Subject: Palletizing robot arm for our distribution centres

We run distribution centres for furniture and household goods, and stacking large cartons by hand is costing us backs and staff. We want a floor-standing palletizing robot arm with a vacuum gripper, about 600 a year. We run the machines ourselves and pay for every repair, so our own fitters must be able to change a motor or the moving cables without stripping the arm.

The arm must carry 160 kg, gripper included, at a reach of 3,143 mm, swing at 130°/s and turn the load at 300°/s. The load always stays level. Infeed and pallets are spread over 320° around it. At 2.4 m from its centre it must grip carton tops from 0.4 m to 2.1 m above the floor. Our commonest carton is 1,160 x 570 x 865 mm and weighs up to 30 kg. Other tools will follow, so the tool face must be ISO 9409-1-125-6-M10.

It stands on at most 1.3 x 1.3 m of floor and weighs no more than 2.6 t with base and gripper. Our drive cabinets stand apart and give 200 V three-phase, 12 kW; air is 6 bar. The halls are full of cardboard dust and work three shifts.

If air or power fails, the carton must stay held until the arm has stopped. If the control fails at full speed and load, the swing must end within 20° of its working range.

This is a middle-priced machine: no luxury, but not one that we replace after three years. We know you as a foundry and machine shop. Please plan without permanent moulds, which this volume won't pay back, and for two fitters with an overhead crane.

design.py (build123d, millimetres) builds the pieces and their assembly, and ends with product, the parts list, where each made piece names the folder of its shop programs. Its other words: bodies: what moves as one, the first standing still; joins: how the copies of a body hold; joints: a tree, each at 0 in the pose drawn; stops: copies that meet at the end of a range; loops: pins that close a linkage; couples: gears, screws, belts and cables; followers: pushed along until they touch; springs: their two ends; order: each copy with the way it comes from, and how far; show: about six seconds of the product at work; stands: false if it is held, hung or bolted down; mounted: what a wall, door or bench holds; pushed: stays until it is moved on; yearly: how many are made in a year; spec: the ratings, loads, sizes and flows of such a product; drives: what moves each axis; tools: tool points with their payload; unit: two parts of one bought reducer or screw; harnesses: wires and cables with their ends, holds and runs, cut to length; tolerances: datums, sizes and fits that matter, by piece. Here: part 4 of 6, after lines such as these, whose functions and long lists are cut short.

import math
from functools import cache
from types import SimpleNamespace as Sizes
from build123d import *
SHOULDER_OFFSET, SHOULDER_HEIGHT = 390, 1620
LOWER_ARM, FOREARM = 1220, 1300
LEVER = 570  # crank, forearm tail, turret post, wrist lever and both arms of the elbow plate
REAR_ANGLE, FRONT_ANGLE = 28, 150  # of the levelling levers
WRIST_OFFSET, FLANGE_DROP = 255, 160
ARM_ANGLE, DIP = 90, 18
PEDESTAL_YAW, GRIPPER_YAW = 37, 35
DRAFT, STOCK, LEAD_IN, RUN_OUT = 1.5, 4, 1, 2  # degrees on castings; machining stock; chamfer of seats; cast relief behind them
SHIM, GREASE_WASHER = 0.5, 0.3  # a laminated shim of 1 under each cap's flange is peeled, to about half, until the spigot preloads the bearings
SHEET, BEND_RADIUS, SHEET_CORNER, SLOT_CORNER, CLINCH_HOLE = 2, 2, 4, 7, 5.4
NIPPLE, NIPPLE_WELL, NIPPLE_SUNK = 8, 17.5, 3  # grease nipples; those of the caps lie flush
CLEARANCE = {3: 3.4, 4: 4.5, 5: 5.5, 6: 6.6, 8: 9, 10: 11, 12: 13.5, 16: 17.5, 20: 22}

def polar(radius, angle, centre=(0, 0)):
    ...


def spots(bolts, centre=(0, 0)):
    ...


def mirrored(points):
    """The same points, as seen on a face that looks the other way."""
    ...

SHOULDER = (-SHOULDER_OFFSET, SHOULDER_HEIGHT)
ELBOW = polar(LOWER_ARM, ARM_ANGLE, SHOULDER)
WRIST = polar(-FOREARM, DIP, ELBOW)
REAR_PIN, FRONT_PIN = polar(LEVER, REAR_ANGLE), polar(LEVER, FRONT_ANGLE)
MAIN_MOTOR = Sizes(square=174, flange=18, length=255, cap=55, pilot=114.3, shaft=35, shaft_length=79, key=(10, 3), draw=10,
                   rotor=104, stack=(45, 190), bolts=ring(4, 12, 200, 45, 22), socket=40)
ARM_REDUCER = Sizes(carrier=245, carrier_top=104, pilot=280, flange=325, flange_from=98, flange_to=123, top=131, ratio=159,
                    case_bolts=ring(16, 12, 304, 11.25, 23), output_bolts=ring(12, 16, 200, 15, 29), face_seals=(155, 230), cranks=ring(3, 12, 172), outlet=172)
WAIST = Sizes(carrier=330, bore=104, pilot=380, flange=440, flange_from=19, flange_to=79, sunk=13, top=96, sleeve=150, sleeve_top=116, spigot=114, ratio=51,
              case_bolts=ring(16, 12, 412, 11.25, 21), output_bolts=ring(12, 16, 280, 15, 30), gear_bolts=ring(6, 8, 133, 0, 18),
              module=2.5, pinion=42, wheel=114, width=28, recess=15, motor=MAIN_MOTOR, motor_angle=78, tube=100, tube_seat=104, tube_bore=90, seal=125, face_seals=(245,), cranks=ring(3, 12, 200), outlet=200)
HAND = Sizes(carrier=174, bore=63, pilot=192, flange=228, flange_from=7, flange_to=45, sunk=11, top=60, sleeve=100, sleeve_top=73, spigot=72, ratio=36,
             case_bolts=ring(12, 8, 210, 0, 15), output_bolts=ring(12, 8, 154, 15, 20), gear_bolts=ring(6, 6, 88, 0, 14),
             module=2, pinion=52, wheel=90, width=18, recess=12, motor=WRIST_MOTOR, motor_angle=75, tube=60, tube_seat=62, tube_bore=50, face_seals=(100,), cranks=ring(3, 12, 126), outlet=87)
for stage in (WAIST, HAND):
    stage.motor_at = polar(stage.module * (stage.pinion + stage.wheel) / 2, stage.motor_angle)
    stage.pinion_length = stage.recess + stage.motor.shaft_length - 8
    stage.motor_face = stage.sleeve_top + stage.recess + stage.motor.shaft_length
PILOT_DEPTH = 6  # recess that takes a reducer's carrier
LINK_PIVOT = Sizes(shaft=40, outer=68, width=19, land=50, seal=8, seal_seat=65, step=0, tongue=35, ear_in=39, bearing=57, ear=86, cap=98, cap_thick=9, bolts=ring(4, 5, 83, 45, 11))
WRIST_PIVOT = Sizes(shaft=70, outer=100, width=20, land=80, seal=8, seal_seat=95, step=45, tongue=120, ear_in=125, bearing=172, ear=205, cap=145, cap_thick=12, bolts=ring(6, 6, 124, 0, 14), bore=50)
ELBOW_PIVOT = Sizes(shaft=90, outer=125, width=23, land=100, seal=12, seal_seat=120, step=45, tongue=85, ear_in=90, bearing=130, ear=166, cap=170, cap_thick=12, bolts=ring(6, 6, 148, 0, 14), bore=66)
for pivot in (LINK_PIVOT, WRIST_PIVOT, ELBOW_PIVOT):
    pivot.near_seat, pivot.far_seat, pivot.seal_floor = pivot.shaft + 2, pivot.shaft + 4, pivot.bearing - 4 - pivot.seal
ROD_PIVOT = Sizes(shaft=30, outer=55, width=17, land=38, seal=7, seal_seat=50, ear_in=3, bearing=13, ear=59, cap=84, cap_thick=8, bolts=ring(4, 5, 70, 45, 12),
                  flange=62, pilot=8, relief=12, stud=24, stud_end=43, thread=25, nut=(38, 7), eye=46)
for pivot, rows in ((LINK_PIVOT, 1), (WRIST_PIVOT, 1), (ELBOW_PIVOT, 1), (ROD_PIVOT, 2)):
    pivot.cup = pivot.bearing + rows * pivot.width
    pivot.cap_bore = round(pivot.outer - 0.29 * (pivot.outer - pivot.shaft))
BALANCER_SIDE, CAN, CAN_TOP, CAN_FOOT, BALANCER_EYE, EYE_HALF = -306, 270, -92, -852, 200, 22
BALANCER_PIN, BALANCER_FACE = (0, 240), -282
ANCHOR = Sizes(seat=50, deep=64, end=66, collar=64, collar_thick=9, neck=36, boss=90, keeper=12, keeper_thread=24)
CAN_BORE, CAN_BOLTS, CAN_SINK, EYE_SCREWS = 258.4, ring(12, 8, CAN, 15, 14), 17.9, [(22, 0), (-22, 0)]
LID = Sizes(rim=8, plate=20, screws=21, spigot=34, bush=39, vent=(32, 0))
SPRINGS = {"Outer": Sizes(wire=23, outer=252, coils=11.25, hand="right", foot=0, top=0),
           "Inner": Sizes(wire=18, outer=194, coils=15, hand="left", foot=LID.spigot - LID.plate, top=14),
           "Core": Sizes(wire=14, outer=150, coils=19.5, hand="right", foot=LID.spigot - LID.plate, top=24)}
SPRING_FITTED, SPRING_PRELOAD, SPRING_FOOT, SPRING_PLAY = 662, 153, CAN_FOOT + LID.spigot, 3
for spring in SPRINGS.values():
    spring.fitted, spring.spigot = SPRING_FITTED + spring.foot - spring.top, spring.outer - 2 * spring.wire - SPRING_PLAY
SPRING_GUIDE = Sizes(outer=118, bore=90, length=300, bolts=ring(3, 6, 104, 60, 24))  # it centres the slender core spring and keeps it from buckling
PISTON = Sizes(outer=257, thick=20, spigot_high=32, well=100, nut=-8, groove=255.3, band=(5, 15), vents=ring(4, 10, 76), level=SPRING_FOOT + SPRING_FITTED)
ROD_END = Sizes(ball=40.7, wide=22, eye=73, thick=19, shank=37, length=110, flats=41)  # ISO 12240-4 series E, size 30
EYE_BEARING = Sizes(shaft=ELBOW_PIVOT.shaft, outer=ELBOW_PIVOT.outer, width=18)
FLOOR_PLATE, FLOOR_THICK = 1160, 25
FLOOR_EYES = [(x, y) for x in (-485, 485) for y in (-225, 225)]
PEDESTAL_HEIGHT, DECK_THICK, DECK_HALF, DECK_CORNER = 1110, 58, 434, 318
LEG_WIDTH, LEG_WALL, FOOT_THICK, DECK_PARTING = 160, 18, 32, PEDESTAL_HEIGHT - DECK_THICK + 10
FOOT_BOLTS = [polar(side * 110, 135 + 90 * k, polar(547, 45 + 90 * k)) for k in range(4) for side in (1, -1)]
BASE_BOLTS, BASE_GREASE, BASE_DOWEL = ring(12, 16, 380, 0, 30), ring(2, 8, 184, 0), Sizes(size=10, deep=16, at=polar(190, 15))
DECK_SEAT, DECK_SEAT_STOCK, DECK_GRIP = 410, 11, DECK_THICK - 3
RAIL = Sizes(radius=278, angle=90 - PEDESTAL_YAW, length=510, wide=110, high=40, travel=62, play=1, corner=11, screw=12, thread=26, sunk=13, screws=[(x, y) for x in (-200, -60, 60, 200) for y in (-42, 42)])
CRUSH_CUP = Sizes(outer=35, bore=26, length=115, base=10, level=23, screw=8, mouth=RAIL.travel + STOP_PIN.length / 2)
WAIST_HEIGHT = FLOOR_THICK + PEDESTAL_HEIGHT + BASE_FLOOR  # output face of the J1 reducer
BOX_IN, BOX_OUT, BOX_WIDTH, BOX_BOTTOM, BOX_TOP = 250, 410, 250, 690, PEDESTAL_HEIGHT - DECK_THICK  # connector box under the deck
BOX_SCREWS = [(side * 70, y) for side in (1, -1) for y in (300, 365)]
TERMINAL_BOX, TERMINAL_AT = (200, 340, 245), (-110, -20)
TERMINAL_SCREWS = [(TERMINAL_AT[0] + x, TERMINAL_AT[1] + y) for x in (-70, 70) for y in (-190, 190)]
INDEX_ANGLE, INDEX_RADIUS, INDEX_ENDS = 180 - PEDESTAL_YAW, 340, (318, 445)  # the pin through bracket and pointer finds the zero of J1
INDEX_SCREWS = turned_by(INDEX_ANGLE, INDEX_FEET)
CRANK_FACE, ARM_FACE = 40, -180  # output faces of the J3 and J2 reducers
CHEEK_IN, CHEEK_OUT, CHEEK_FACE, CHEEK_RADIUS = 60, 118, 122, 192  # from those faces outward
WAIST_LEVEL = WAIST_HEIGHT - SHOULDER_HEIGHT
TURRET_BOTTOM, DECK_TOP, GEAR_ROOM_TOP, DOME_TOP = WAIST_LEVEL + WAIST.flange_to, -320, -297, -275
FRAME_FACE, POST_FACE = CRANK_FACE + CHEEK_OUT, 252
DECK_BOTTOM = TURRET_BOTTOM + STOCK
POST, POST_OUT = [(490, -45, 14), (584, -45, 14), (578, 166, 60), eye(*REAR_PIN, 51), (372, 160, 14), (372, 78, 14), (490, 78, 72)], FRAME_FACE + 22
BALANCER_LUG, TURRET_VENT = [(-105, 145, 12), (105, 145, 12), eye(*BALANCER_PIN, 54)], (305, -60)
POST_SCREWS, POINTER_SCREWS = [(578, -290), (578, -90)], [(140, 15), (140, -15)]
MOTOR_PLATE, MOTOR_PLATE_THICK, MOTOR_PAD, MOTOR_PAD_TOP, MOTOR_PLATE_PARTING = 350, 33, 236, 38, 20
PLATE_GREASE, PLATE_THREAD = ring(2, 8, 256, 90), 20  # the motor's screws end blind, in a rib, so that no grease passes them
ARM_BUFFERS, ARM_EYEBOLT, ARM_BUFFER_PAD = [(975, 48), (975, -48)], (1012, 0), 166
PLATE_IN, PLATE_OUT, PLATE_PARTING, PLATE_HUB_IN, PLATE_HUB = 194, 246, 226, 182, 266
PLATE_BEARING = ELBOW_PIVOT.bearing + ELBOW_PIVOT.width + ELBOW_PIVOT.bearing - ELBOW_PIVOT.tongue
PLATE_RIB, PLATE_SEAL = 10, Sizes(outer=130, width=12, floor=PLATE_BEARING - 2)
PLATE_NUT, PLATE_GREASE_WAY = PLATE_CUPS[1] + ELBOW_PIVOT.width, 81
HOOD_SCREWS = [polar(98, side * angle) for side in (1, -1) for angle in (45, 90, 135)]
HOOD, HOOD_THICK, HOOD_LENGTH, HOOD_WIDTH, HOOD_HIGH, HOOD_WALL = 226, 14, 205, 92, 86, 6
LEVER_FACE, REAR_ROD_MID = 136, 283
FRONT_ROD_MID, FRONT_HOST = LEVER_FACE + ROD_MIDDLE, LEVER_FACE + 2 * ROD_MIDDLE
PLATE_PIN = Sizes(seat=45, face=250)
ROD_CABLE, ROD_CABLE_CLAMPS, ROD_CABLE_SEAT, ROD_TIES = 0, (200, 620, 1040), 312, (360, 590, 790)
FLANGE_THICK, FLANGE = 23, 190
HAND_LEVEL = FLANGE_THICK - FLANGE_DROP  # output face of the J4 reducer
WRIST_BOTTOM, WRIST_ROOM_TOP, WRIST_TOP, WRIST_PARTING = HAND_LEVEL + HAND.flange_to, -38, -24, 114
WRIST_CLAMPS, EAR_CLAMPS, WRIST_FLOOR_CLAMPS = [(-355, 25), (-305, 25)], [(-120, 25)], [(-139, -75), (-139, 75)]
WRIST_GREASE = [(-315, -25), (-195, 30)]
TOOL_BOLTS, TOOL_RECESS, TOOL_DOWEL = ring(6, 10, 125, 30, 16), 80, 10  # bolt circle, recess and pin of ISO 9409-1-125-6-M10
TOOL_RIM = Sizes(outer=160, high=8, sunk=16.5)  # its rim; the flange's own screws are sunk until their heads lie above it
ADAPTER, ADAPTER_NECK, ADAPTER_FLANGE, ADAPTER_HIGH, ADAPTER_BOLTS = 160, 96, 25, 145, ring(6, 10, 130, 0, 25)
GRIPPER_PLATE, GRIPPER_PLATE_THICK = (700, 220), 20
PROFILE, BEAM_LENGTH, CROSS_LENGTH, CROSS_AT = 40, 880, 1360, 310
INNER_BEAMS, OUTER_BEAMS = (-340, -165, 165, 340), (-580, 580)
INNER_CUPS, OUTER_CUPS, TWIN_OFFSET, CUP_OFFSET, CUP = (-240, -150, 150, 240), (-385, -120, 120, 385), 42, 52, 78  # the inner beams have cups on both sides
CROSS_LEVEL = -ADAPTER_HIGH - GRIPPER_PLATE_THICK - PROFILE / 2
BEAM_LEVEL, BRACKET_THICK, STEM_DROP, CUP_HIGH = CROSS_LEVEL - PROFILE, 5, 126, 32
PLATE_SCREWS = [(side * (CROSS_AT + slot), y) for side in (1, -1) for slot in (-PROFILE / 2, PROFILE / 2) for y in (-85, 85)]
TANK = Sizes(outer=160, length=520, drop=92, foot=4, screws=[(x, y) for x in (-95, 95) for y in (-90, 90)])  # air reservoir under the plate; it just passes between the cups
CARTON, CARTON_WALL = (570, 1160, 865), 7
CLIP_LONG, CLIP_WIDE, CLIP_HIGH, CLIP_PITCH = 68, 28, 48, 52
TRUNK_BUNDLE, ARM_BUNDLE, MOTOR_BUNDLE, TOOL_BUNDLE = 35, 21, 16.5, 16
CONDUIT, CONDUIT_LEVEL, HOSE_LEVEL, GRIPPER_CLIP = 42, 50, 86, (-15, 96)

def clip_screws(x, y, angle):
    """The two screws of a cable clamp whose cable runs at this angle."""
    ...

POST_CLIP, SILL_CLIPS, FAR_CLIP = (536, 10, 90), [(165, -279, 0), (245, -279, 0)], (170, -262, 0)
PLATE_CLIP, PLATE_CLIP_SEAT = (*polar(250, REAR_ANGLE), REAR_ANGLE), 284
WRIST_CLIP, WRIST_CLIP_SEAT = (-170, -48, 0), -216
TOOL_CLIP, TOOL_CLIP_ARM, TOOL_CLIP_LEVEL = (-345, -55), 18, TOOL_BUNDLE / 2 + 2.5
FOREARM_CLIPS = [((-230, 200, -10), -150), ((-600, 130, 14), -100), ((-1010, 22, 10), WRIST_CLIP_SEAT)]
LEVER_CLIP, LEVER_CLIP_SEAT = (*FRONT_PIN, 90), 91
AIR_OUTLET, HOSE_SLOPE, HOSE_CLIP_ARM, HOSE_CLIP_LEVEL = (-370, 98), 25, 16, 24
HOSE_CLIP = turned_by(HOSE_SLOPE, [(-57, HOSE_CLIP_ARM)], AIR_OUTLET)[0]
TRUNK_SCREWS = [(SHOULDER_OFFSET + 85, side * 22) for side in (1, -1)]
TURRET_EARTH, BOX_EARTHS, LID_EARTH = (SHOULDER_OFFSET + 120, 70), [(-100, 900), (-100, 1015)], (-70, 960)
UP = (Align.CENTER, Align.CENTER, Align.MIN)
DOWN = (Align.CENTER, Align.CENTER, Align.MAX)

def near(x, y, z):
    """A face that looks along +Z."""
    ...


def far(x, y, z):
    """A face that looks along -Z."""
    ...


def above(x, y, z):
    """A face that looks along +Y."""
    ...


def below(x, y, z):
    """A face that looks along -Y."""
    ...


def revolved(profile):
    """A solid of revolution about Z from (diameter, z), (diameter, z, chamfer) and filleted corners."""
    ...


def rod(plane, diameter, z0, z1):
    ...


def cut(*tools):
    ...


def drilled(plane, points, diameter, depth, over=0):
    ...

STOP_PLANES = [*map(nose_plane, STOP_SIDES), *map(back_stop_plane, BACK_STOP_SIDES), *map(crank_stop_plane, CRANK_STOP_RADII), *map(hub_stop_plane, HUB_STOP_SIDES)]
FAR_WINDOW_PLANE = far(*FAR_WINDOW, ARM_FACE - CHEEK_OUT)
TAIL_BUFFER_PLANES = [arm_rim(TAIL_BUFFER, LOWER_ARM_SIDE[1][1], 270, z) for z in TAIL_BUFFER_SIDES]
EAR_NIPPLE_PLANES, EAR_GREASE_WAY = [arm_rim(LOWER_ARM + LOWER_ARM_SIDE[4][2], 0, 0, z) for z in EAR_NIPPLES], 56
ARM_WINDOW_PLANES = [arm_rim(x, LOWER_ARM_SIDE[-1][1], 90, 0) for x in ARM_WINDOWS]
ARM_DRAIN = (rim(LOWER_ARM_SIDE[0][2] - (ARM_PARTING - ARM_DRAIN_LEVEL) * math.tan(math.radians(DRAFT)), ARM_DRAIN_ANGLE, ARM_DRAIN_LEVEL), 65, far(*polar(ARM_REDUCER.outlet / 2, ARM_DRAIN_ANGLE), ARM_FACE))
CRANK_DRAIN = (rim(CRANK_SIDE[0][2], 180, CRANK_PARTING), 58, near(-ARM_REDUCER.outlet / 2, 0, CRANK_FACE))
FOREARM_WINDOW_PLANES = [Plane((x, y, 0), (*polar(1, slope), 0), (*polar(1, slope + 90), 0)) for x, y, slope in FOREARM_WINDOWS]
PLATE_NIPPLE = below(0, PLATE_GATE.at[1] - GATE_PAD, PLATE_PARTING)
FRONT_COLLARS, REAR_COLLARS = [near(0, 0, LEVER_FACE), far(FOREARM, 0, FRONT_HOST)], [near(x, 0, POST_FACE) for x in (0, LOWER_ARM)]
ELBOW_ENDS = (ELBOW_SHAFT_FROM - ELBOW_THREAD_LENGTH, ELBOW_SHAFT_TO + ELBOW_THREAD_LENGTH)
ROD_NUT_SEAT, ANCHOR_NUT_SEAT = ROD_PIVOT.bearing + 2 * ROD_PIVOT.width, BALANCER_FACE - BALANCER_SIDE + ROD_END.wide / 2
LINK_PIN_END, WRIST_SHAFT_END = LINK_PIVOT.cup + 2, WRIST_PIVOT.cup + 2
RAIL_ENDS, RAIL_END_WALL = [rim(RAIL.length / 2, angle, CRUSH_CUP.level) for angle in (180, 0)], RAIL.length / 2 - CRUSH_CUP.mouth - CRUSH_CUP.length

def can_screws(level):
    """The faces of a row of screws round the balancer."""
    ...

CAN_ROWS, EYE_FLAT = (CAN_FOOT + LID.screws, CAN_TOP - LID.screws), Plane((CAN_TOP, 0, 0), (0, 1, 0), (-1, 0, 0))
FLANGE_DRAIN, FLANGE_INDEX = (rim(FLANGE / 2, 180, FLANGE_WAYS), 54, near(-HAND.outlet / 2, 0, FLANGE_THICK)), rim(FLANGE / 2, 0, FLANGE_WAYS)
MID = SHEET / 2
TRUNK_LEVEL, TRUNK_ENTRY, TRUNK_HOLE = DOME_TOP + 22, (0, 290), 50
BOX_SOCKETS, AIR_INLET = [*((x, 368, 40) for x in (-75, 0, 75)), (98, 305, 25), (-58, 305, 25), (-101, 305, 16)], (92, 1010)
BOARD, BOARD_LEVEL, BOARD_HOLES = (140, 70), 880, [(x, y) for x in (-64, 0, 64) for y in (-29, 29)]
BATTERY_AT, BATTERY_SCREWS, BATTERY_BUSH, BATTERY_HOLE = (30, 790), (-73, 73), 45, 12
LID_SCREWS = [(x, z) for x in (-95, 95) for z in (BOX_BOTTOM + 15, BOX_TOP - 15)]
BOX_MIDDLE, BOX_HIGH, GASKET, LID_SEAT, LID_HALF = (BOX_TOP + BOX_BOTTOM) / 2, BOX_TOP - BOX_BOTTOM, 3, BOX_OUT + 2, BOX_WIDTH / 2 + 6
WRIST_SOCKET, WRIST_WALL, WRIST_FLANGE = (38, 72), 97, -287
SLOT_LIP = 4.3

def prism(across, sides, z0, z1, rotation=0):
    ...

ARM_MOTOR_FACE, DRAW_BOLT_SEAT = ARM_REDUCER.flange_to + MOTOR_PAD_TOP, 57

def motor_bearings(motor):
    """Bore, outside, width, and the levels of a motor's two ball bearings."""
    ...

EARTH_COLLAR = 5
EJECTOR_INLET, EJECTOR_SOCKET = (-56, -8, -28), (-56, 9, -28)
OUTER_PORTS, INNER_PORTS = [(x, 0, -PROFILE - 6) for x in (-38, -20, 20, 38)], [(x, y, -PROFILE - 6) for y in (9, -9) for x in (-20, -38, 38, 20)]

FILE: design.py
def make_ejector(outlets):
    with BuildPart() as ejector:
        Box(96, 34, PROFILE, align=DOWN)
        fillet(ejector.edges().filter_by(Axis.X), 3)
        ports = [*(far(*port) for port in outlets), Plane(EJECTOR_INLET, z_dir=(-1, 0, 0))]
        add([*(rod(port, 13, -9, 0) for port in ports), rod(Plane(EJECTOR_SOCKET, z_dir=(-1, 0, 0)), 8, -9, 0)])
        cut(rod(Plane.XY, CLEARANCE[8], -PROFILE, 0), *(rod(port, 6, -16, 0) for port in ports))
    return ejector.part


VALVE_AT, VALVE_SCREWS = 215, [(PROFILE / 2, 92), (-PROFILE / 2, -92)]
VALVE_PORTS, VALVE_SOCKET, VALVE_AIR = [(46, 24 * k - 60, 50) for k in range(6)], (46, -65, 82), (46, -65, 108)
SENSOR_INPUTS, SWITCH_INPUTS = [(2, 90, 52), (-22, 90, 52)], [(x, y, 30) for x, y, _ in VALVE_PORTS]
VALVE_TANK, CHECK_VALVE, TANK_PORT = (-46, -60, 42), Sizes(thread=12, deep=8, length=36), (-TANK.length / 2 - 16, 0, -TANK.drop)


def make_valve_terminal():
    with BuildPart() as valves:
        Box(78, 204, 20, align=UP)
        Box(76, 160, 70, align=UP)
        with Locations(*((0, y, 70) for _, y, _ in VALVE_PORTS[1:])):
            Box(64, 20, 42, align=UP)
            Cylinder(7, 58, align=UP)
        with Locations((0, -65, 70)):
            Box(76, 30, 50, align=UP)
        add([*(rod(Plane(port, z_dir=(1, 0, 0)), 13, -9, 0) for port in (*VALVE_PORTS, VALVE_SOCKET)), *(rod(above(*socket), 12, -11, 0) for socket in SENSOR_INPUTS)])
        add([rod(Plane(socket, z_dir=(1, 0, 0)), 8, -9, 0) for socket in SWITCH_INPUTS])
        add([rod(Plane(port, z_dir=(port[0], 0, 0)), 18, -9, 0) for port in (VALVE_AIR, VALVE_TANK)])
        drilled(Plane(VALVE_AIR, z_dir=(1, 0, 0)), [(0, 0)], CHECK_VALVE.thread, CHECK_VALVE.deep + 3)
        Box(78, 144, 15, align=UP, mode=Mode.SUBTRACT)
        drilled(near(0, 0, 20), VALVE_SCREWS, CLEARANCE[8], 20)
    return valves.part

def make_check_valve():
    with BuildPart() as valve:
        add([rod(Plane.XY, CHECK_VALVE.thread, -CHECK_VALVE.deep, 0), prism(19, 6, 0, 12), rod(Plane.XY, 18, 12, CHECK_VALVE.length)])
        cut(rod(Plane.XY, 7, -CHECK_VALVE.deep, CHECK_VALVE.length))
    return valve.part


def make_air_reservoir():
    end, axis = TANK.length / 2, Plane((0, 0, -TANK.drop), z_dir=(1, 0, 0))
    with BuildPart() as tank:
        add(rod(axis, TANK.outer, -end, end))
        fillet(tank.edges().filter_by(GeomType.CIRCLE), 30)
        add(rod(axis, 18, TANK_PORT[0], 0))
        with Locations(*((x, 0) for x, _ in TANK.screws[::2])):
            Box(30, 204, TANK.foot, align=DOWN)
            Box(30, 60, 30, align=DOWN)
        drilled(Plane.XY, TANK.screws, CLEARANCE[8], TANK.foot)
        cut(axis.location * revolved([(0, TANK_PORT[0]), (7, TANK_PORT[0]), (7, 5 - end), (TANK.outer - 6, 5 - end, 22), (TANK.outer - 6, end - 5, 22), (0, end - 5)]))
    return tank.part


CARTON_SENSOR_AT, STACK_SENSOR_AT, SENSOR_SOCKET, SENSOR_SCREW = 490, 650, (0, -44, 52), (32, 0)


def make_carton_sensor():
    """It looks along +Y."""
    with BuildPart() as sensor:
        with Locations((12, 0, 0)):
            Box(64, 26, 5, align=UP)
        Cylinder(7, 36, align=UP)
        with Locations((0, -5, 34)):
            Box(24, 60, 38, align=UP)
        add([rod(below(*SENSOR_SOCKET), 12, -10, 0), *(rod(above(0, 25, z), 15, 0, 1) for z in (44, 62))])
        drilled(near(0, 0, 5), [SENSOR_SCREW], CLEARANCE[8], 5)
    return sensor.part


def make_carton():
    with BuildPart() as carton:
        Box(*CARTON, align=DOWN)
        fillet(carton.edges(), 4)
        with Locations((0, 0, -CARTON_WALL)):
            Box(*(size - 2 * CARTON_WALL for size in CARTON), align=DOWN, mode=Mode.SUBTRACT)
        Box(2, CARTON[1] - 2 * CARTON_WALL, CARTON_WALL, align=DOWN, mode=Mode.SUBTRACT)  # between the flaps
    return carton.part


# ================================================================ where each copy sits, and the order in which it goes in
def side_frame(point, angle=0):
    return Pos(point[0], 0, point[1]) * Rot(90, 0, 0) * Rot(0, 0, angle)


FLOOR = Rot(0, 0, PEDESTAL_YAW)
BASE = FLOOR * Pos(0, 0, FLOOR_THICK)
TURRET, ARM, CRANK = side_frame(SHOULDER), side_frame(SHOULDER, ARM_ANGLE), side_frame(SHOULDER, DIP)
LINK, REAR_ROD = side_frame(polar(LEVER, DIP, SHOULDER), ARM_ANGLE), side_frame(polar(LEVER, REAR_ANGLE, SHOULDER), ARM_ANGLE)
FORE, PLATE = side_frame(ELBOW, DIP), side_frame(ELBOW)
HOUSING, FRONT_ROD = side_frame(WRIST), side_frame(polar(LEVER, FRONT_ANGLE, WRIST), DIP)
J1, J4 = Pos(0, 0, WAIST_HEIGHT), Pos(WRIST[0] - WRIST_OFFSET, 0, WRIST[1] + HAND_LEVEL)
TOOL = J4 * Pos(0, 0, -FLANGE_THICK) * Rot(0, 0, GRIPPER_YAW)
FLIP, ALONG_X, ALONG_Y = Rot(180, 0, 0), Plane.YZ.location, Plane.ZX.location

PLACES, BODIES, JOINS, ORDER, HOLDS, SCREWS = {}, {"base": []}, [], [[]], {}, {}


def lift(frame, z):
    return frame * Pos(0, 0, z)


def point(frame, at=(0, 0, 0)):
    return [round(v, 3) for v in (frame * Pos(*at)).position]


def way(frame, toward=(0, 0, 1)):
    return [round(v, 6) for v in (frame * Pos(*toward)).position - frame.position]


def place(piece, body, *frames):
    """Gives a piece these copies on a body, and returns their names."""
    known = PLACES.setdefault(piece, [])
    names = [f"{piece}-{len(known) + k + 1}" for k in range(len(frames))]
    known += frames
    BODIES.setdefault(body, []).extend(names)
    return names


def step(names, frame=None, travel=0, toward=(0, 0, 1), then=None):
    """then: further moves, out from between what is there."""
    if then:
        ORDER[-1].append({"put": names, "path": [[travel * v for v in way(frame, toward)], *then]})
    else:
        ORDER[-1].append({"put": names, "from": way(frame, toward), "travel": travel} if travel else {"put": names})
    return names


def fit(piece, body, frame, travel=0, toward=(0, 0, 1), pressed_in=None, then=None):
    """One copy in one step, from the way that its own Z points."""
    name, = step(place(piece, body, frame), frame, travel, toward, then)
    if pressed_in:
        JOINS.append([name, pressed_in, "press"])
    return name


def screw(size, length, body, frame, points=((0, 0),), then=None):
    piece = f"Cap screw M{size}x{length}, thread lock"
    SCREWS[piece] = (size, length)
    step(place(piece, body, *(frame * Pos(*p) for p in points)), frame, length + 2, then=then)


def bolt(bolts, length, body, frame, then=None):
    screw(bolts.size, length, body, frame, spots(bolts), then)


def on_bench():
    ORDER.append([])


def off_bench(group, frame, travel, toward=(0, 0, 1)):
    steps = ORDER.pop()
    ORDER[-1].append({"group": group, "steps": steps})
    step(["@" + group], frame, travel, toward)


def clamp(hold, bundle, body, face, at=(0, 0, 0), screwed=True):
    frame = face * Pos(*at[:2]) * Rot(0, 0, at[2])
    HOLDS[hold] = {"by": fit({TRUNK_BUNDLE: "Trunk clamp", ARM_BUNDLE: "Arm cable clamp", MOTOR_BUNDLE: "Motor cable clamp"}[bundle], body, frame, 20), "at": point(frame, (0, 0, CLIP_HIGH / 2)), "along": way(frame, (1, 0, 0))}
    if screwed:
        screw(6, 60, body, lift(frame, CLIP_HIGH), clip_screws(0, 0, 0))


def conduit_holder(body, frame, then=None):
    fit("Conduit holder", body, frame, 20, then=then)
    screw(6, 20, body, lift(frame, 9), clip_screws(0, 0, 90), then)


def taper_bearing(kind, frame, shaft, housing, toward=(0, 0, 1), travel=60):
    """shaft and housing: a body, and the copy that its ring is pressed onto or into."""
    rings = place(f"{kind} bearing cone", shaft[0], frame) + place(f"{kind} bearing cup", housing[0], frame)
    JOINS.extend([name, seat[1], "press"] for name, seat in zip(step(rings, frame, travel, toward), (shaft, housing)) if len(seat) > 1)


def close(piece, pivot, body, frame, travel=30, nipple=True):
    fit(f"{piece.split()[0]} shim", body, lift(frame, pivot.ear), travel)
    seat = lift(frame, pivot.ear + SHIM)
    name = fit(piece, body, seat, travel)
    bolt(pivot.bolts, {5: 12, 6: 16}[pivot.bolts.size], body, lift(seat, pivot.cap_thick - pivot.bolts.size))
    if nipple:
        fit("Cap nipple", body, lift(seat, pivot.cap_thick - NIPPLE_SUNK), 15)
    return name


def pivot_seal(piece, host, back, travel):
    """Its lip points away from the bearing: dirt stays out, and fresh grease drives the old past it."""
    fit(piece, host[0], back * FLIP, travel, (0, 0, -1), host[1])


def fork_joint(kind, piece, pivot, frame, shaft_frame, tongue, fork, overhang=0):
    shaft, travel = fit(piece, tongue[0], shaft_frame, 3 * pivot.ear, (0, 0, -1), tongue[1]), pivot.ear + overhang
    fit(f"{kind} spacer", tongue[0], lift(frame, pivot.tongue), travel + 15)
    for side in (frame, frame * FLIP):
        pivot_seal(f"{kind} seal", fork, lift(side, pivot.seal_floor + pivot.seal), travel)
        taper_bearing(kind, lift(side, pivot.bearing), (tongue[0], shaft), fork[:1], travel=travel)


def rod_joint(frame, pin, link):
    pivot_seal("Rod seal", link, lift(frame, ROD_PIVOT.ear_in + RUN_OUT + ROD_PIVOT.seal), 60)
    middle = lift(frame, ROD_PIVOT.bearing + ROD_PIVOT.width)
    taper_bearing("Rod", middle * FLIP, pin, link[:1], (0, 0, -1))
    taper_bearing("Rod", middle, pin, link[:1])
    fit("Locknut KM5", pin[0], lift(frame, ROD_NUT_SEAT), 20)
    close("Rod cap", ROD_PIVOT, link[0], frame)


MOTORS = {}


def motor_unit(axis, kind, motor, body, frame, rotor_turn=0):
    fixed = {part: place(f"{kind} motor {part}", body, frame)[0] for part in ("housing", "stator", "brake", "encoder", "cap")}
    bearings = place(f"{kind} motor bearing", body, *(lift(frame, z) for z in motor_bearings(motor)[3]))
    rotor, = place(f"{kind} motor rotor", f"{axis} rotor", frame * Rot(0, 0, rotor_turn))
    step([*fixed.values(), *bearings, rotor])
    fit(f"{kind} motor O-ring", body, lift(frame, -4.6), 90, (0, 0, -1))
    MOTORS[axis] = Sizes(frame=frame, sizes=motor, rotor=rotor, **fixed)


def face_seals(reducer, body, frame):
    for inside in reducer.face_seals:
        fit(f"Face O-ring {inside}", body, lift(frame, 1.15), 10, (0, 0, -1))


def grease_ports(body, face, points):
    """Grease goes in at the nipple. A plug on the same side of the reducer only lets the air out at the first filling; at a change it stays shut, and the one beyond the reducer is opened."""
    for piece, at in zip(("Grease plug", "Grease nipple"), points):
        fit(piece, body, face * Pos(*at), 15)


def hollow_reducer(axis, stage, frame, case_body, carrier_body, carrier_turn, lengths):
    """The reducer with its centre gear, bolted in from below."""
    gear = frame * Rot(0, 0, stage.motor_angle)
    on_bench()
    step(place(f"{axis} reducer case", case_body, frame) + place(f"{axis} reducer carrier", carrier_body, frame * Rot(0, 0, carrier_turn)) + place(f"{axis} reducer input", f"{axis} centre gear", gear))
    fit(f"{axis} reducer O-ring", case_body, lift(frame, stage.flange_to + 4.2), 50)
    face_seals(stage, carrier_body, frame)
    fit(f"{axis} centre gear", f"{axis} centre gear", lift(gear, stage.sleeve_top), 20)
    bolt(stage.gear_bolts, lengths[0], f"{axis} centre gear", lift(gear, stage.sleeve_top + stage.width - stage.gear_bolts.size - 1))
    off_bench(f"{axis} reducer", frame, 90, (0, 0, -1))
    bolt(stage.case_bolts, lengths[1], case_body, lift(frame, stage.flange_from + stage.sunk) * FLIP)


def pinion_motor(axis, kind, stage, frame, body, turn):
    seat, rotor = frame * Pos(*stage.motor_at, stage.motor_face), f"{axis} rotor"
    mesh = stage.motor_angle + 180 + 180 / stage.pinion
    gear = lift(seat, stage.sleeve_top - stage.motor_face) * Rot(0, 0, mesh)
    on_bench()
    motor_unit(axis, kind, stage.motor, body, seat * Rot(0, 0, turn), mesh - turn)
    fit(f"{axis} pinion", rotor, gear, 80, (0, 0, -1))
    fit(f"{axis} pinion washer", rotor, lift(gear, stage.recess - 1) * FLIP, 20)
    screw(stage.motor.draw, 25, rotor, lift(gear, stage.recess - 5) * FLIP)
    off_bench(f"{axis} motor", seat, 110)
    bolt(stage.motor.bolts, {12: 35, 8: 25}[stage.motor.bolts.size], body, lift(seat, stage.motor.flange))


def arm_drive(axis, body, frame, link):
    """J2 or J3: reducer, motor plate and motor, from the outside of a cheek."""
    on_bench()
    step(place("Arm reducer case", "turret", frame) + place("Arm reducer carrier", body, link))
    fit("Arm reducer O-ring", "turret", lift(frame, ARM_REDUCER.flange_to + 4.2), 40)
    face_seals(ARM_REDUCER, body, frame)
    off_bench(f"{axis} reducer", frame, 150)
    bolt(ARM_REDUCER.output_bolts, 130, body, lift(link, ARM_REDUCER.carrier_top))
    plate = lift(frame, ARM_REDUCER.flange_to)
    fit("Motor plate", "turret", plate, 50)
    bolt(ARM_REDUCER.case_bolts, 65, "turret", lift(plate, MOTOR_PLATE_THICK - 13))
    grease_ports("turret", lift(plate, MOTOR_PLATE_THICK), spots(PLATE_GREASE))
    on_bench()
    motor_unit(axis, "Main", MAIN_MOTOR, "turret", lift(frame, ARM_MOTOR_FACE))
    fit("Arm reducer input gear", f"{axis} rotor", frame, 90, (0, 0, -1))
    screw(MAIN_MOTOR.draw, 40, f"{axis} rotor", lift(frame, DRAW_BOLT_SEAT) * FLIP)
    off_bench(f"{axis} motor", frame, 140)
    bolt(MAIN_MOTOR.bolts, 35, "turret", lift(frame, ARM_MOTOR_FACE + MAIN_MOTOR.flange))


def bulkhead(piece, thread, body, frame, then=None):
    name = fit(piece, body, frame, 25)
    fit(f"Thin nut M{thread}", body, lift(frame, -SHEET) * FLIP, 30, then=then)
    return name


# Rod pins, buffers and plain nuts go in with thread locker, as the screws do.
# Pedestal
fit("Floor plate", "base", FLOOR)
step(place("Lifting eye", "base", *(BASE * Pos(*p) for p in FLOOR_EYES)), BASE, 25)
fit("Pedestal", "base", BASE, 100)
screw(20, 55, "base", lift(BASE, FOOT_THICK), FOOT_BOLTS)
RING = lift(BASE, PEDESTAL_HEIGHT)
STOP_RAIL = RING * Rot(0, 0, RAIL.angle) * Pos(RAIL.radius, 0) * Rot(0, 0, 90)
fit("Dowel", "base", RING * Pos(*BASE_DOWEL.at, -10), 20, pressed_in="Pedestal-1")
fit("J1 stop pin", "stop pin", STOP_RAIL, 20)
on_bench()
fit("J1 stop rail", "base", STOP_RAIL)
for end in RAIL_ENDS:
    step(place("J1 crush cup", "base", lift(STOP_RAIL * end.location, -RAIL_END_WALL) * FLIP), STOP_RAIL, 45)
    screw(CRUSH_CUP.screw, 40, "base", STOP_RAIL * end.location)
off_bench("stop rail", STOP_RAIL, 100)
screw(RAIL.screw, 50, "base", lift(STOP_RAIL, RAIL.high - RAIL.sunk), RAIL.screws)
fit("Index bracket", "base", lift(RING, -STOCK) * Rot(0, 0, INDEX_ANGLE) * ALONG_X, 20, (0, 1, 0))
screw(6, 12, "base", lift(RING, SHEET - STOCK), INDEX_SCREWS)

# Turret and J1
on_bench()
fit("Turret", "turret", TURRET)
fit("Window plug", "turret", TURRET * FAR_WINDOW_PLANE.location, 15, pressed_in="Turret-1")
hollow_reducer("J1", WAIST, J1, "turret", "base", PEDESTAL_YAW, (30, 65))
on_bench()
fit("Base ring", "base", RING)
fit("J1 cable tube", "base", lift(RING, -PILOT_DEPTH), 230, (0, 0, -1), "Base ring-1")
grease_ports("base", lift(RING, 2) * FLIP, spots(BASE_GREASE))
off_bench("base ring", RING, 230, (0, 0, -1))
bolt(WAIST.output_bolts, 65, "base", lift(RING, -PILOT_DEPTH) * FLIP)
fit("J1 pointer", "turret", TURRET, 20, (0, -1, 0))
screw(6, 12, "turret", TURRET * below(0, DECK_BOTTOM - SHEET, 0).location, POINTER_SCREWS)
ANCHOR_PIN = TURRET * Pos(*BALANCER_PIN, BALANCER_FACE) * Rot(0, 0, ARM_ANGLE) * FLIP
fit("Anchor pin", "turret", ANCHOR_PIN, 70, pressed_in="Turret-1")
fit("Anchor washer", "turret", lift(ANCHOR_PIN, -ANCHOR.end) * FLIP, 10)
screw(ANCHOR.keeper, 25, "turret", lift(ANCHOR_PIN, -ANCHOR.end - 5) * FLIP)
fit("J1 tube seal", "turret", lift(J1, DOME_TOP - 6 - WAIST_LEVEL) * FLIP, 40, (0, 0, -1), "Turret-1")
off_bench("turret", J1, 100)
bolt(BASE_BOLTS, 80, "base", lift(RING, -DECK_GRIP) * FLIP, [[0, 0, -500], way(BASE, (-900, 0, 0))])
fit("Harness bracket", "turret", TURRET, 20, (0, 1, 0))
screw(6, 12, "turret", TURRET * above(0, DOME_TOP + SHEET, 0).location, mirrored(TRUNK_SCREWS))
TRUNK = TURRET * Plane((SHOULDER_OFFSET + CLIP_HIGH / 2, TRUNK_LEVEL, 0), (0, 1, 0), (-1, 0, 0)).location
clamp("trunk", TRUNK_BUNDLE, "turret", TRUNK)
step(place("Nut M6", "turret", *(TRUNK * far(*p, -SHEET).location for p in clip_screws(0, 0, 0))), TRUNK, 14, (0, 0, -1))
pinion_motor("J1", "Main", WAIST, J1, "turret", 90)
grease_ports("turret", TURRET * above(0, DOME_TOP, 0).location, mirrored([TURRET_VENT]))
for pad in STOP_PLANES:
    fit("Buffer", "turret", TURRET * pad.location, 25)

# Lower arm and crank go between the cheeks; each is carried by its own reducer's main bearings alone
on_bench()
fit("Lower arm", "lower arm", ARM)
fit("Drain plug", "lower arm", ARM * ARM_DRAIN[0].location, 15)
for face in ARM_WINDOW_PLANES:
    fit("Window plug", "lower arm", ARM * face.location, 15, pressed_in="Lower arm-1")
for face in [*(above(x, ARM_BUFFER_PAD, z) for x, z in ARM_BUFFERS), *TAIL_BUFFER_PLANES]:
    fit("Buffer", "lower arm", ARM * face.location, 25)
for face in EAR_NIPPLE_PLANES:
    fit("Grease nipple", "lower arm", ARM * face.location, 15)
off_bench("lower arm", J1, 550)
arm_drive("J2", "lower arm", lift(TURRET, ARM_FACE) * Rot(0, 180, 0), lift(ARM, ARM_FACE) * FLIP)
on_bench()
fit("Crank", "crank", CRANK)
fit("Drain plug", "crank", CRANK * CRANK_DRAIN[0].location, 15)
fit("Drive link", "drive link", LINK, 150, (0, -1, 0))
CRANK_PIN, TAIL_PIN = CRANK * Pos(LEVER, 0), FORE * Pos(LEVER, 0)
fork_joint("Link", "Link pin", LINK_PIVOT, CRANK_PIN, CRANK_PIN, ("drive link", "Drive link-1"), ("crank", "Crank-1"))
for side in (CRANK_PIN, CRANK_PIN * FLIP):
    close("Link cap", LINK_PIVOT, "crank", side)
off_bench("crank", CRANK, 550, (1, 0, 0))
arm_drive("J3", "crank", lift(TURRET, CRANK_FACE), lift(CRANK, CRANK_FACE))

# Forearm
ELBOW_FORK = ARM * Pos(LOWER_ARM, 0)
fit("Forearm", "forearm", FORE, 300, (*polar(1, 90 - DIP), 0))
for face in FOREARM_WINDOW_PLANES:
    fit("Window plug", "forearm", FORE * face.location, 15, pressed_in="Forearm-1")
fork_joint("Elbow", "Elbow shaft", ELBOW_PIVOT, ELBOW_FORK, FORE, ("forearm", "Forearm-1"), ("lower arm", "Lower arm-1"), 90)
for spacer, side in (("Elbow spacer", ELBOW_FORK), ("Balancer spacer", ELBOW_FORK * FLIP)):
    fit(spacer, "forearm", lift(side, ELBOW_PIVOT.cup), 190)
    seal_ring = close("Elbow seal ring", ELBOW_PIVOT, "lower arm", side, 190, nipple=False)
    fit("Plate seal", "lower arm", lift(side, ELBOW_PIVOT.ear + 10) * FLIP, 180, (0, 0, -1), seal_ring)
fork_joint("Link", "Link pin", LINK_PIVOT, TAIL_PIN, TAIL_PIN, ("drive link", "Drive link-1"), ("forearm", "Forearm-1"))
for side in (TAIL_PIN, TAIL_PIN * FLIP):
    close("Link cap", LINK_PIVOT, "forearm", side)

# Balancer: a puller draws the rod out and the jam nut holds the springs; once the unit hangs on the upright arm, that nut is run down onto the rod end
BALANCER, BALANCER_TOP = ELBOW_FORK * Plane((0, 0, BALANCER_SIDE), (0, 1, 0), (1, 0, 0)).location, lift(ELBOW_FORK, BALANCER_SIDE) * FLIP
ANCHOR_BALL, EYE_SEAT = lift(ANCHOR_PIN, BALANCER_FACE - BALANCER_SIDE), lift(BALANCER_TOP, -EYE_BEARING.width / 2)
on_bench()
fit("Balancer foot", "balancer", lift(BALANCER, CAN_FOOT))
fit("Rod bush", "balancer", lift(BALANCER, CAN_FOOT), 30, (0, 0, -1), "Balancer foot-1")
fit("Spring guide", "balancer", lift(BALANCER, CAN_FOOT + LID.plate), 30)
bolt(SPRING_GUIDE.bolts, 40, "balancer", lift(BALANCER, CAN_FOOT) * FLIP)
fit("Balancer tube", "balancer", BALANCER, 40)
for face in can_screws(CAN_ROWS[0]):
    fit("Countersunk screw M8x16, thread lock", "balancer", BALANCER * face.location, 20)
SPRING_FEET = {kind: lift(BALANCER, SPRING_FOOT - spring.foot) for kind, spring in SPRINGS.items()}
for kind, seat in SPRING_FEET.items():
    fit(f"{kind} spring", "balancer", seat, 750)  # they go in at free length, and the piston shortens them
on_bench()
fit("Pull rod", "pull rod", BALANCER)
fit("Balancer piston", "pull rod", lift(BALANCER, PISTON.level), 80)
fit("Piston nut", "pull rod", lift(BALANCER, PISTON.level + PISTON.nut), 45)
ORDER[-1].append({"put": place("Guide band", "pull rod", lift(BALANCER, PISTON.level + PISTON.band[0])), "in_place": "wound"})
off_bench("piston", BALANCER, 840)
fit("Jam nut", "pull rod", ANCHOR_BALL * Plane.YZ.offset(ROD_END.length).location, 70, (0, 0, -1))
step(place("Rod end", "pull rod", ANCHOR_BALL) + place("Rod end ball", "turret", ANCHOR_BALL), BALANCER, 55, (0, 0, -1))
on_bench()
fit("Balancer eye", "balancer", BALANCER_TOP)
step(place("Eye bearing inner ring", "forearm", EYE_SEAT) + place("Eye bearing outer ring", "balancer", EYE_SEAT), EYE_SEAT, 40)
fit("Balancer head", "balancer", lift(BALANCER, CAN_TOP) * FLIP, 20)
screw(12, 35, "balancer", lift(BALANCER, CAN_TOP - LID.plate) * FLIP, EYE_SCREWS)
off_bench("balancer head", BALANCER, 40)
for face in can_screws(CAN_ROWS[1]):
    fit("Countersunk screw M8x16, thread lock", "balancer", BALANCER * face.location, 20)
off_bench("balancer", BALANCER_TOP, 400)
JOINS += [["Eye bearing outer ring-1", "Balancer eye-1", "press"]]
fit("Locknut KM5", "turret", lift(ANCHOR_PIN, ANCHOR_NUT_SEAT), 20)
fit("Locknut KM17", "forearm", lift(EYE_SEAT, EYE_BEARING.width), 30)
close("Elbow seal ring", ELBOW_PIVOT, "balancer", lift(BALANCER_TOP, EYE_HALF - ELBOW_PIVOT.ear), nipple=False)

# Wrist and J4
on_bench()
fit("Wrist housing", "wrist", HOUSING)
hollow_reducer("J4", HAND, J4, "wrist", "tool", GRIPPER_YAW, (20, 40))
fit("Tool flange", "tool", TOOL, 20, (0, 0, -1))
fit("Drain plug", "tool", TOOL * FLANGE_DRAIN[0].location, 15)
bolt(HAND.output_bolts, 25, "tool", lift(TOOL, TOOL_RIM.sunk) * FLIP)
fit("J4 cable tube", "tool", lift(TOOL, 11), 150, (0, 0, -1), "Tool flange-1")
fit("J4 tube seal", "wrist", lift(J4, WRIST_TOP - 3 - HAND_LEVEL) * FLIP, 25, (0, 0, -1), "Wrist housing-1")
grease_ports("wrist", HOUSING * above(0, WRIST_TOP, 0).location, mirrored(WRIST_GREASE))
fit("Wrist bracket", "wrist", HOUSING * ALONG_Y, 20, (-1, 0, 0))
screw(8, 16, "wrist", lift(HOUSING, WRIST_WALL - SHEET) * FLIP, mirrored(WRIST_CLAMPS))
WRIST_PLUG, WRIST_AIR = HOUSING * Pos(WRIST_FLANGE + MID, *WRIST_SOCKET) * ALONG_X, HOUSING * far(*AIR_OUTLET, WRIST_WALL - SHEET).location * Rot(0, 0, -HOSE_SLOPE)
bulkhead("Tool socket", 16, "wrist", WRIST_PLUG)
fit("Air outlet", "wrist", WRIST_AIR, 15)
fit("Nut M6", "wrist", lift(WRIST_AIR, -SHEET) * FLIP, 40)
pinion_motor("J4", "Wrist", HAND, J4, "wrist", 180)
off_bench("wrist", HOUSING, 200, (-1, 0, 0))
fork_joint("Wrist", "Wrist shaft", WRIST_PIVOT, HOUSING, FORE * Pos(-FOREARM, 0), ("forearm", "Forearm-1"), ("wrist", "Wrist housing-1"))
for side in (HOUSING, HOUSING * FLIP):
    fit("Wrist shaft plug", "forearm", lift(side, WRIST_SHAFT_END - 9), 30, pressed_in="Wrist shaft-1")
    close("Wrist cap", WRIST_PIVOT, "wrist", side)

# Levelling rods and elbow plate
LEVER_PIN, FRONT_ROD_PIN = lift(FRONT_ROD, LEVER_FACE), PLATE * Pos(*FRONT_PIN, FRONT_HOST) * FLIP
LEVER_PIN_NAME = fit("Rod pin", "wrist", LEVER_PIN, 50)
fit("Front rod", "front rod", FRONT_ROD, 70)
rod_joint(LEVER_PIN, ("wrist", LEVER_PIN_NAME), ("front rod", "Front rod-1"))
on_bench()
PLATE_HOST = ("elbow plate", fit("Elbow plate", "elbow plate", PLATE))
for back in (lift(PLATE, PLATE_BEARING), lift(PLATE, PLATE_NUT) * FLIP):
    taper_bearing("Elbow", back, ("forearm",), PLATE_HOST, (0, 0, -1))
fit("Hub seal", "elbow plate", lift(PLATE, PLATE_SEAL.floor) * FLIP, 20, pressed_in="Elbow plate-1")
fit("Grease nipple", "elbow plate", PLATE * PLATE_NIPPLE.location, 15)
off_bench("elbow plate", PLATE, 100)
fit("Elbow grease washer", "forearm", lift(PLATE, PLATE_NUT), 30)
fit("Locknut KM17", "forearm", lift(PLATE, PLATE_NUT + GREASE_WASHER), 30)
fit("Plate pin", "elbow plate", FRONT_ROD_PIN, 120, (0, 0, -1), "Elbow plate-1")
bolt(ROD_PIVOT.bolts, 12, "elbow plate", PLATE * Pos(*FRONT_PIN, PLATE_PIN.face + ROD_PIVOT.cap_thick - ROD_PIVOT.bolts.size))
rod_joint(FRONT_ROD * FRONT_COLLARS[1].location, ("elbow plate", "Plate pin-1"), ("front rod", "Front rod-1"))
REAR_PINS = [(body, REAR_ROD * Pos(x, 0, POST_FACE)) for body, x in (("turret", 0), ("elbow plate", LOWER_ARM))]
REAR_PIN_NAMES = [fit("Rod pin", body, frame, 50) for body, frame in REAR_PINS]
fit("Rear rod", "rear rod", REAR_ROD, 70)
for (body, frame), name in zip(REAR_PINS, REAR_PIN_NAMES):
    rod_joint(frame, (body, name), ("rear rod", "Rear rod-1"))

# Connector box with the encoder board and its batteries
BOX_WALL = BASE * above(0, BOX_IN, 0).location
OUT_OF_BOX = [way(BASE, (0, 500, 0))]
BOX_FLOOR, BOX_ENTRY = [BASE * far(x, y, BOX_BOTTOM).location for x, y, _ in BOX_SOCKETS], BASE * Pos(*TRUNK_ENTRY, BOX_BOTTOM)
BOX_AIR, BOARD_AT, BATTERY = BOX_WALL * Pos(AIR_INLET[0], -AIR_INLET[1]) * FLIP, BOX_WALL * Pos(0, -BOARD_LEVEL), BOX_WALL * Pos(BATTERY_AT[0], -BATTERY_AT[1]) * FLIP
on_bench()
fit("Connector box", "base", BASE * ALONG_X)
for side in (1, -1):  # TIG corner seams
    JOINS.append([fit("Box side", "base", lift(BASE * ALONG_X, side * (BOX_WIDTH / 2 + MID) - MID), 20, (0, 0, side)), "Connector box-1", "weld"])
JOINS += [[name, "Connector box-1", "press"] for name in step(place("Standoff", "base", *(BOARD_AT * Pos(*p) for p in BOARD_HOLES)), BOX_WALL, 15)]
for face in [*(above(BATTERY_AT[0] + x, BOX_IN + SHEET, BATTERY_AT[1]) for x in BATTERY_SCREWS), *(below(x, BOX_OUT - SHEET, z) for x, z in LID_SCREWS)]:
    fit("Clinch nut", "base", BASE * face.location, 10, pressed_in="Connector box-1", then=[[0, 0, BOX_MIDDLE - face.origin.Z], *OUT_OF_BOX])
fit("Battery box", "base", BATTERY, 20)
screw(4, 8, "base", lift(BATTERY, 3), [(x, 0) for x in BATTERY_SCREWS])
for piece, (_, _, thread), frame in zip(["Power socket"] * 3 + ["J4 power socket", "Signal socket", "Tool socket"], BOX_SOCKETS, BOX_FLOOR):
    bulkhead(piece, thread, "base", frame, OUT_OF_BOX)
off_bench("connector box", BASE, 40, (0, 0, -1))
screw(6, 12, "base", lift(BASE, BOX_TOP - SHEET) * FLIP, mirrored(BOX_SCREWS), [[0, 0, -40], *OUT_OF_BOX])
fit("Encoder board", "base", lift(BOARD_AT, 8), 170)
screw(3, 6, "base", lift(BOARD_AT, 9.6), BOARD_HOLES)
bulkhead("Air inlet", 16, "base", BOX_AIR)
HOLDS["box"] = {"by": fit("Box grommet", "base", BOX_ENTRY, 20, (0, 0, -1)), "at": point(BOX_ENTRY, (0, 0, 2)), "along": way(BOX_ENTRY)}
TERMINAL = BASE * Pos(*TERMINAL_AT)
fit("Terminal box", "base", TERMINAL, 80, then=[way(BASE, (-800, 0, 0))])
screw(8, 16, "base", lift(BASE, 4), TERMINAL_SCREWS, [way(BASE, (-800, 0, 300))])

# Earth studs and cable clamps; the harness is laid, and the covers go over it
EARTHS = {"box": ("base", BASE * above(BOX_EARTHS[0][0], BOX_IN + SHEET, BOX_EARTHS[0][1]).location, OUT_OF_BOX),
          "strap": ("base", BASE * above(BOX_EARTHS[1][0], BOX_IN + SHEET, BOX_EARTHS[1][1]).location, OUT_OF_BOX),
          "turret": ("turret", TURRET * above(TURRET_EARTH[0], DOME_TOP, TURRET_EARTH[1]).location, [[0, 0, 40], [700, 0, 0]])}
for body, frame, then in EARTHS.values():
    fit("Earth stud", body, frame, 14, then=then)
    if body == "base":
        fit("Nut M6", body, lift(frame, -SHEET) * FLIP, 30)  # the controller's earth lug goes under the first
clamp("far", MOTOR_BUNDLE, "turret", lift(TURRET, ARM_FACE - CHEEK_OUT) * FLIP, (FAR_CLIP[0], -FAR_CLIP[1], 0))
for k, at in enumerate(SILL_CLIPS):
    clamp(f"sill{k}", MOTOR_BUNDLE, "turret", lift(TURRET, FRAME_FACE), at, screwed=False)
clamp("post", ARM_BUNDLE, "turret", lift(TURRET, POST_OUT), POST_CLIP)
for k, x in enumerate(ROD_CABLE_CLAMPS):
    clamp(f"rod{k}", ARM_BUNDLE, "rear rod", lift(REAR_ROD, ROD_CABLE_SEAT), (x, ROD_CABLE, 0), screwed=False)
clamp("plate", ARM_BUNDLE, "elbow plate", lift(PLATE, PLATE_CLIP_SEAT), PLATE_CLIP)
ELBOW_EXIT, TOOL_CLIP_AT = lift(FORE, ELBOW_ENDS[0]) * FLIP, HOUSING * above(TOOL_CLIP[0], WRIST_TOP, TOOL_CLIP[1]).location * Rot(0, 0, 90)
fit("Elbow bush", "forearm", lift(FORE, ELBOW_ENDS[1]), 30, pressed_in="Elbow shaft-1")
HOLDS["elbow"] = {"by": fit("Elbow grommet", "forearm", ELBOW_EXIT, 30, pressed_in="Elbow shaft-1"), "at": point(ELBOW_EXIT, (0, 0, -8)), "along": way(ELBOW_EXIT)}

for k, ((x, y, angle), seat) in enumerate(FOREARM_CLIPS):
    clamp(f"forearm{k}", ARM_BUNDLE, "forearm", lift(FORE, seat) * FLIP, (x, -y, -angle))
clamp("wrist", ARM_BUNDLE, "wrist", lift(HOUSING, WRIST_CLIP_SEAT) * FLIP, (WRIST_CLIP[0], -WRIST_CLIP[1], 0))
HOLDS["tool clip"] = {"by": fit("Tool cable clip", "wrist", TOOL_CLIP_AT, 30), "at": point(TOOL_CLIP_AT, (0, TOOL_CLIP_ARM, TOOL_CLIP_LEVEL)), "along": way(TOOL_CLIP_AT, (1, 0, 0))}
screw(6, 12, "wrist", lift(TOOL_CLIP_AT, SHEET))
for body, frame, then in EARTHS.values():
    fit("Nut M6", body, lift(frame, EARTH_COLLAR + 1), 20, then=then)  # on the ring terminal
LID_INSIDE = BASE * below(0, LID_SEAT, 0).location
LID_STUD = LID_INSIDE * Pos(*LID_EARTH)
on_bench()
fit("Connector box lid", "base", BASE)
fit("Box gasket", "base", LID_INSIDE, 20)
fit("Earth stud", "base", LID_STUD, 14)
for frame in (lift(LID_STUD, -SHEET) * FLIP, lift(LID_STUD, EARTH_COLLAR + 1)):
    fit("Nut M6", "base", frame, 20)
off_bench("box lid", BASE, 45, (0, 1, 0))
screw(4, 10, "base", lift(LID_INSIDE, -SHEET) * FLIP, mirrored(LID_SCREWS))
HOOD_AT = lift(PLATE, PLATE_HUB) * Rot(0, 0, REAR_ANGLE)
fit("Cable hood", "elbow plate", HOOD_AT, 90)
screw(6, 25, "elbow plate", lift(HOOD_AT, HOOD_THICK), HOOD_SCREWS)
fit("Rod cover", "rear rod", REAR_ROD * ALONG_X, 60, (0, 1, 0))
screw(6, 60, "rear rod", lift(REAR_ROD, ROD_CABLE_SEAT + CLIP_HIGH + SHEET), [p for x in ROD_CABLE_CLAMPS for p in clip_screws(x, ROD_CABLE, 0)])
for name in place("Rod tie", "rear rod", *(lift(REAR_ROD * ALONG_X, x) for x in ROD_TIES)):
    ORDER[-1].append({"put": [name], "in_place": "tied"})
    JOINS.append([name, "Rod cover-1", "tie"])
fit("Sill cover", "turret", TURRET * ALONG_X, 60, (0, 1, 0))
screw(6, 60, "turret", lift(TURRET, FRAME_FACE + CLIP_HIGH + SHEET), [p for at in SILL_CLIPS for p in clip_screws(*at)])
fit("Post cover", "turret", TURRET * ALONG_Y, 80, (1, 0, 0))
screw(6, 12, "turret", lift(TURRET, FRAME_FACE + SHEET), POST_SCREWS)

# Gripper
HOLDERS = [HOUSING * far(*FRONT_PIN, LEVER_CLIP_SEAT).location, TOOL * Pos(*GRIPPER_CLIP, -ADAPTER_HIGH)]
conduit_holder("wrist", HOLDERS[0])
HOSE_CLIP_AT = HOUSING * far(*HOSE_CLIP, WRIST_WALL).location * Rot(0, 0, -HOSE_SLOPE)
HOSE_HOLD = {"by": fit("Hose clip", "wrist", HOSE_CLIP_AT, 20), "at": point(HOSE_CLIP_AT, (0, HOSE_CLIP_ARM, HOSE_CLIP_LEVEL)), "along": way(HOSE_CLIP_AT, (1, 0, 0))}
screw(6, 20, "wrist", lift(HOSE_CLIP_AT, 9))
fit("Dowel", "tool", TOOL * Pos(TOOL_BOLTS.circle / 2, 0, -10), 20, (0, 0, -1), "Tool flange-1")
fit("Tool adapter", "tool", TOOL, 30, (0, 0, -1))
bolt(TOOL_BOLTS, 40, "tool", lift(TOOL, -ADAPTER_FLANGE) * FLIP)
FRAME_TOP, BEAM_TOP, BEAM_BOTTOM = lift(TOOL, CROSS_LEVEL + PROFILE / 2), lift(TOOL, BEAM_LEVEL + PROFILE / 2), lift(TOOL, BEAM_LEVEL - PROFILE / 2)
VALVES = FRAME_TOP * Pos(-CROSS_AT, VALVE_AT)
# One sensor looks down on the carton, between two rows of cups; the other looks out from the frame's end, for the stack.
SENSORS = {"CARTON": TOOL * Plane((PROFILE - CROSS_AT, CARTON_SENSOR_AT, CROSS_LEVEL), (0, -1, 0), (1, 0, 0)).location, "STACK": FRAME_TOP * Pos(PROFILE / 2 - CROSS_AT - SENSOR_SCREW[0], STACK_SENSOR_AT)}


def cup_row(y):
    """A beam's row: the slot that it hangs on, its cups as seen from the middle of that slot, and the stem of each, turned toward its hose."""
    outward = math.copysign(1, y)
    if y in INNER_BEAMS:
        row = Sizes(kind="Inner", slot=y, places=INNER_CUPS, offsets=(TWIN_OFFSET, -TWIN_OFFSET), bracket="Twin bracket", ejector="Ejector", ports=INNER_PORTS)
    else:
        row = Sizes(kind="Outer", slot=y + outward * PROFILE / 2, places=OUTER_CUPS, offsets=(outward * CUP_OFFSET,), bracket="Cup bracket", ejector="Outer ejector", ports=OUTER_PORTS)
    row.frame, row.outward, row.cups = BEAM_BOTTOM * Pos(0, row.slot), outward, [(x, offset) for offset in row.offsets for x in row.places]
    row.stems = [row.frame * Pos(x, offset, -BRACKET_THICK) * Rot(0, 0, math.degrees(math.atan2(-offset, port[0] - x))) for (x, offset), port in zip(row.cups, row.ports)]
    return row


ROWS = {y: cup_row(y) for y in sorted(INNER_BEAMS + OUTER_BEAMS)}
on_bench()
fit("Gripper plate", "tool", FRAME_TOP)
for side in (1, -1):
    on_bench()
    fit("Cross beam", "tool", TOOL * Pos(side * CROSS_AT, 0, CROSS_LEVEL) * Rot(0, 0, 90))
    nuts = [*PLATE_SCREWS, *((x - CROSS_AT, y + VALVE_AT) for x, y in VALVE_SCREWS)]
    step(place("Slot nut", "tool", *(FRAME_TOP * Pos(x, y, -SLOT_LIP) * Rot(0, 0, 90) for x, y in nuts if side * x > 0)), TOOL, 800, (0, 1, 0))
    if side < 0:
        step(place("Slot nut", "tool", *(frame * Pos(*SENSOR_SCREW, -SLOT_LIP) * Rot(0, 0, turn) for frame, turn in zip(SENSORS.values(), (0, 90)))), TOOL, 800, (0, 1, 0))
    off_bench(f"cross beam {side}", TOOL, 30, (0, 0, -1))
    screw(8, 30, "tool", lift(FRAME_TOP, GRIPPER_PLATE_THICK), [p for p in PLATE_SCREWS if side * p[0] > 0])
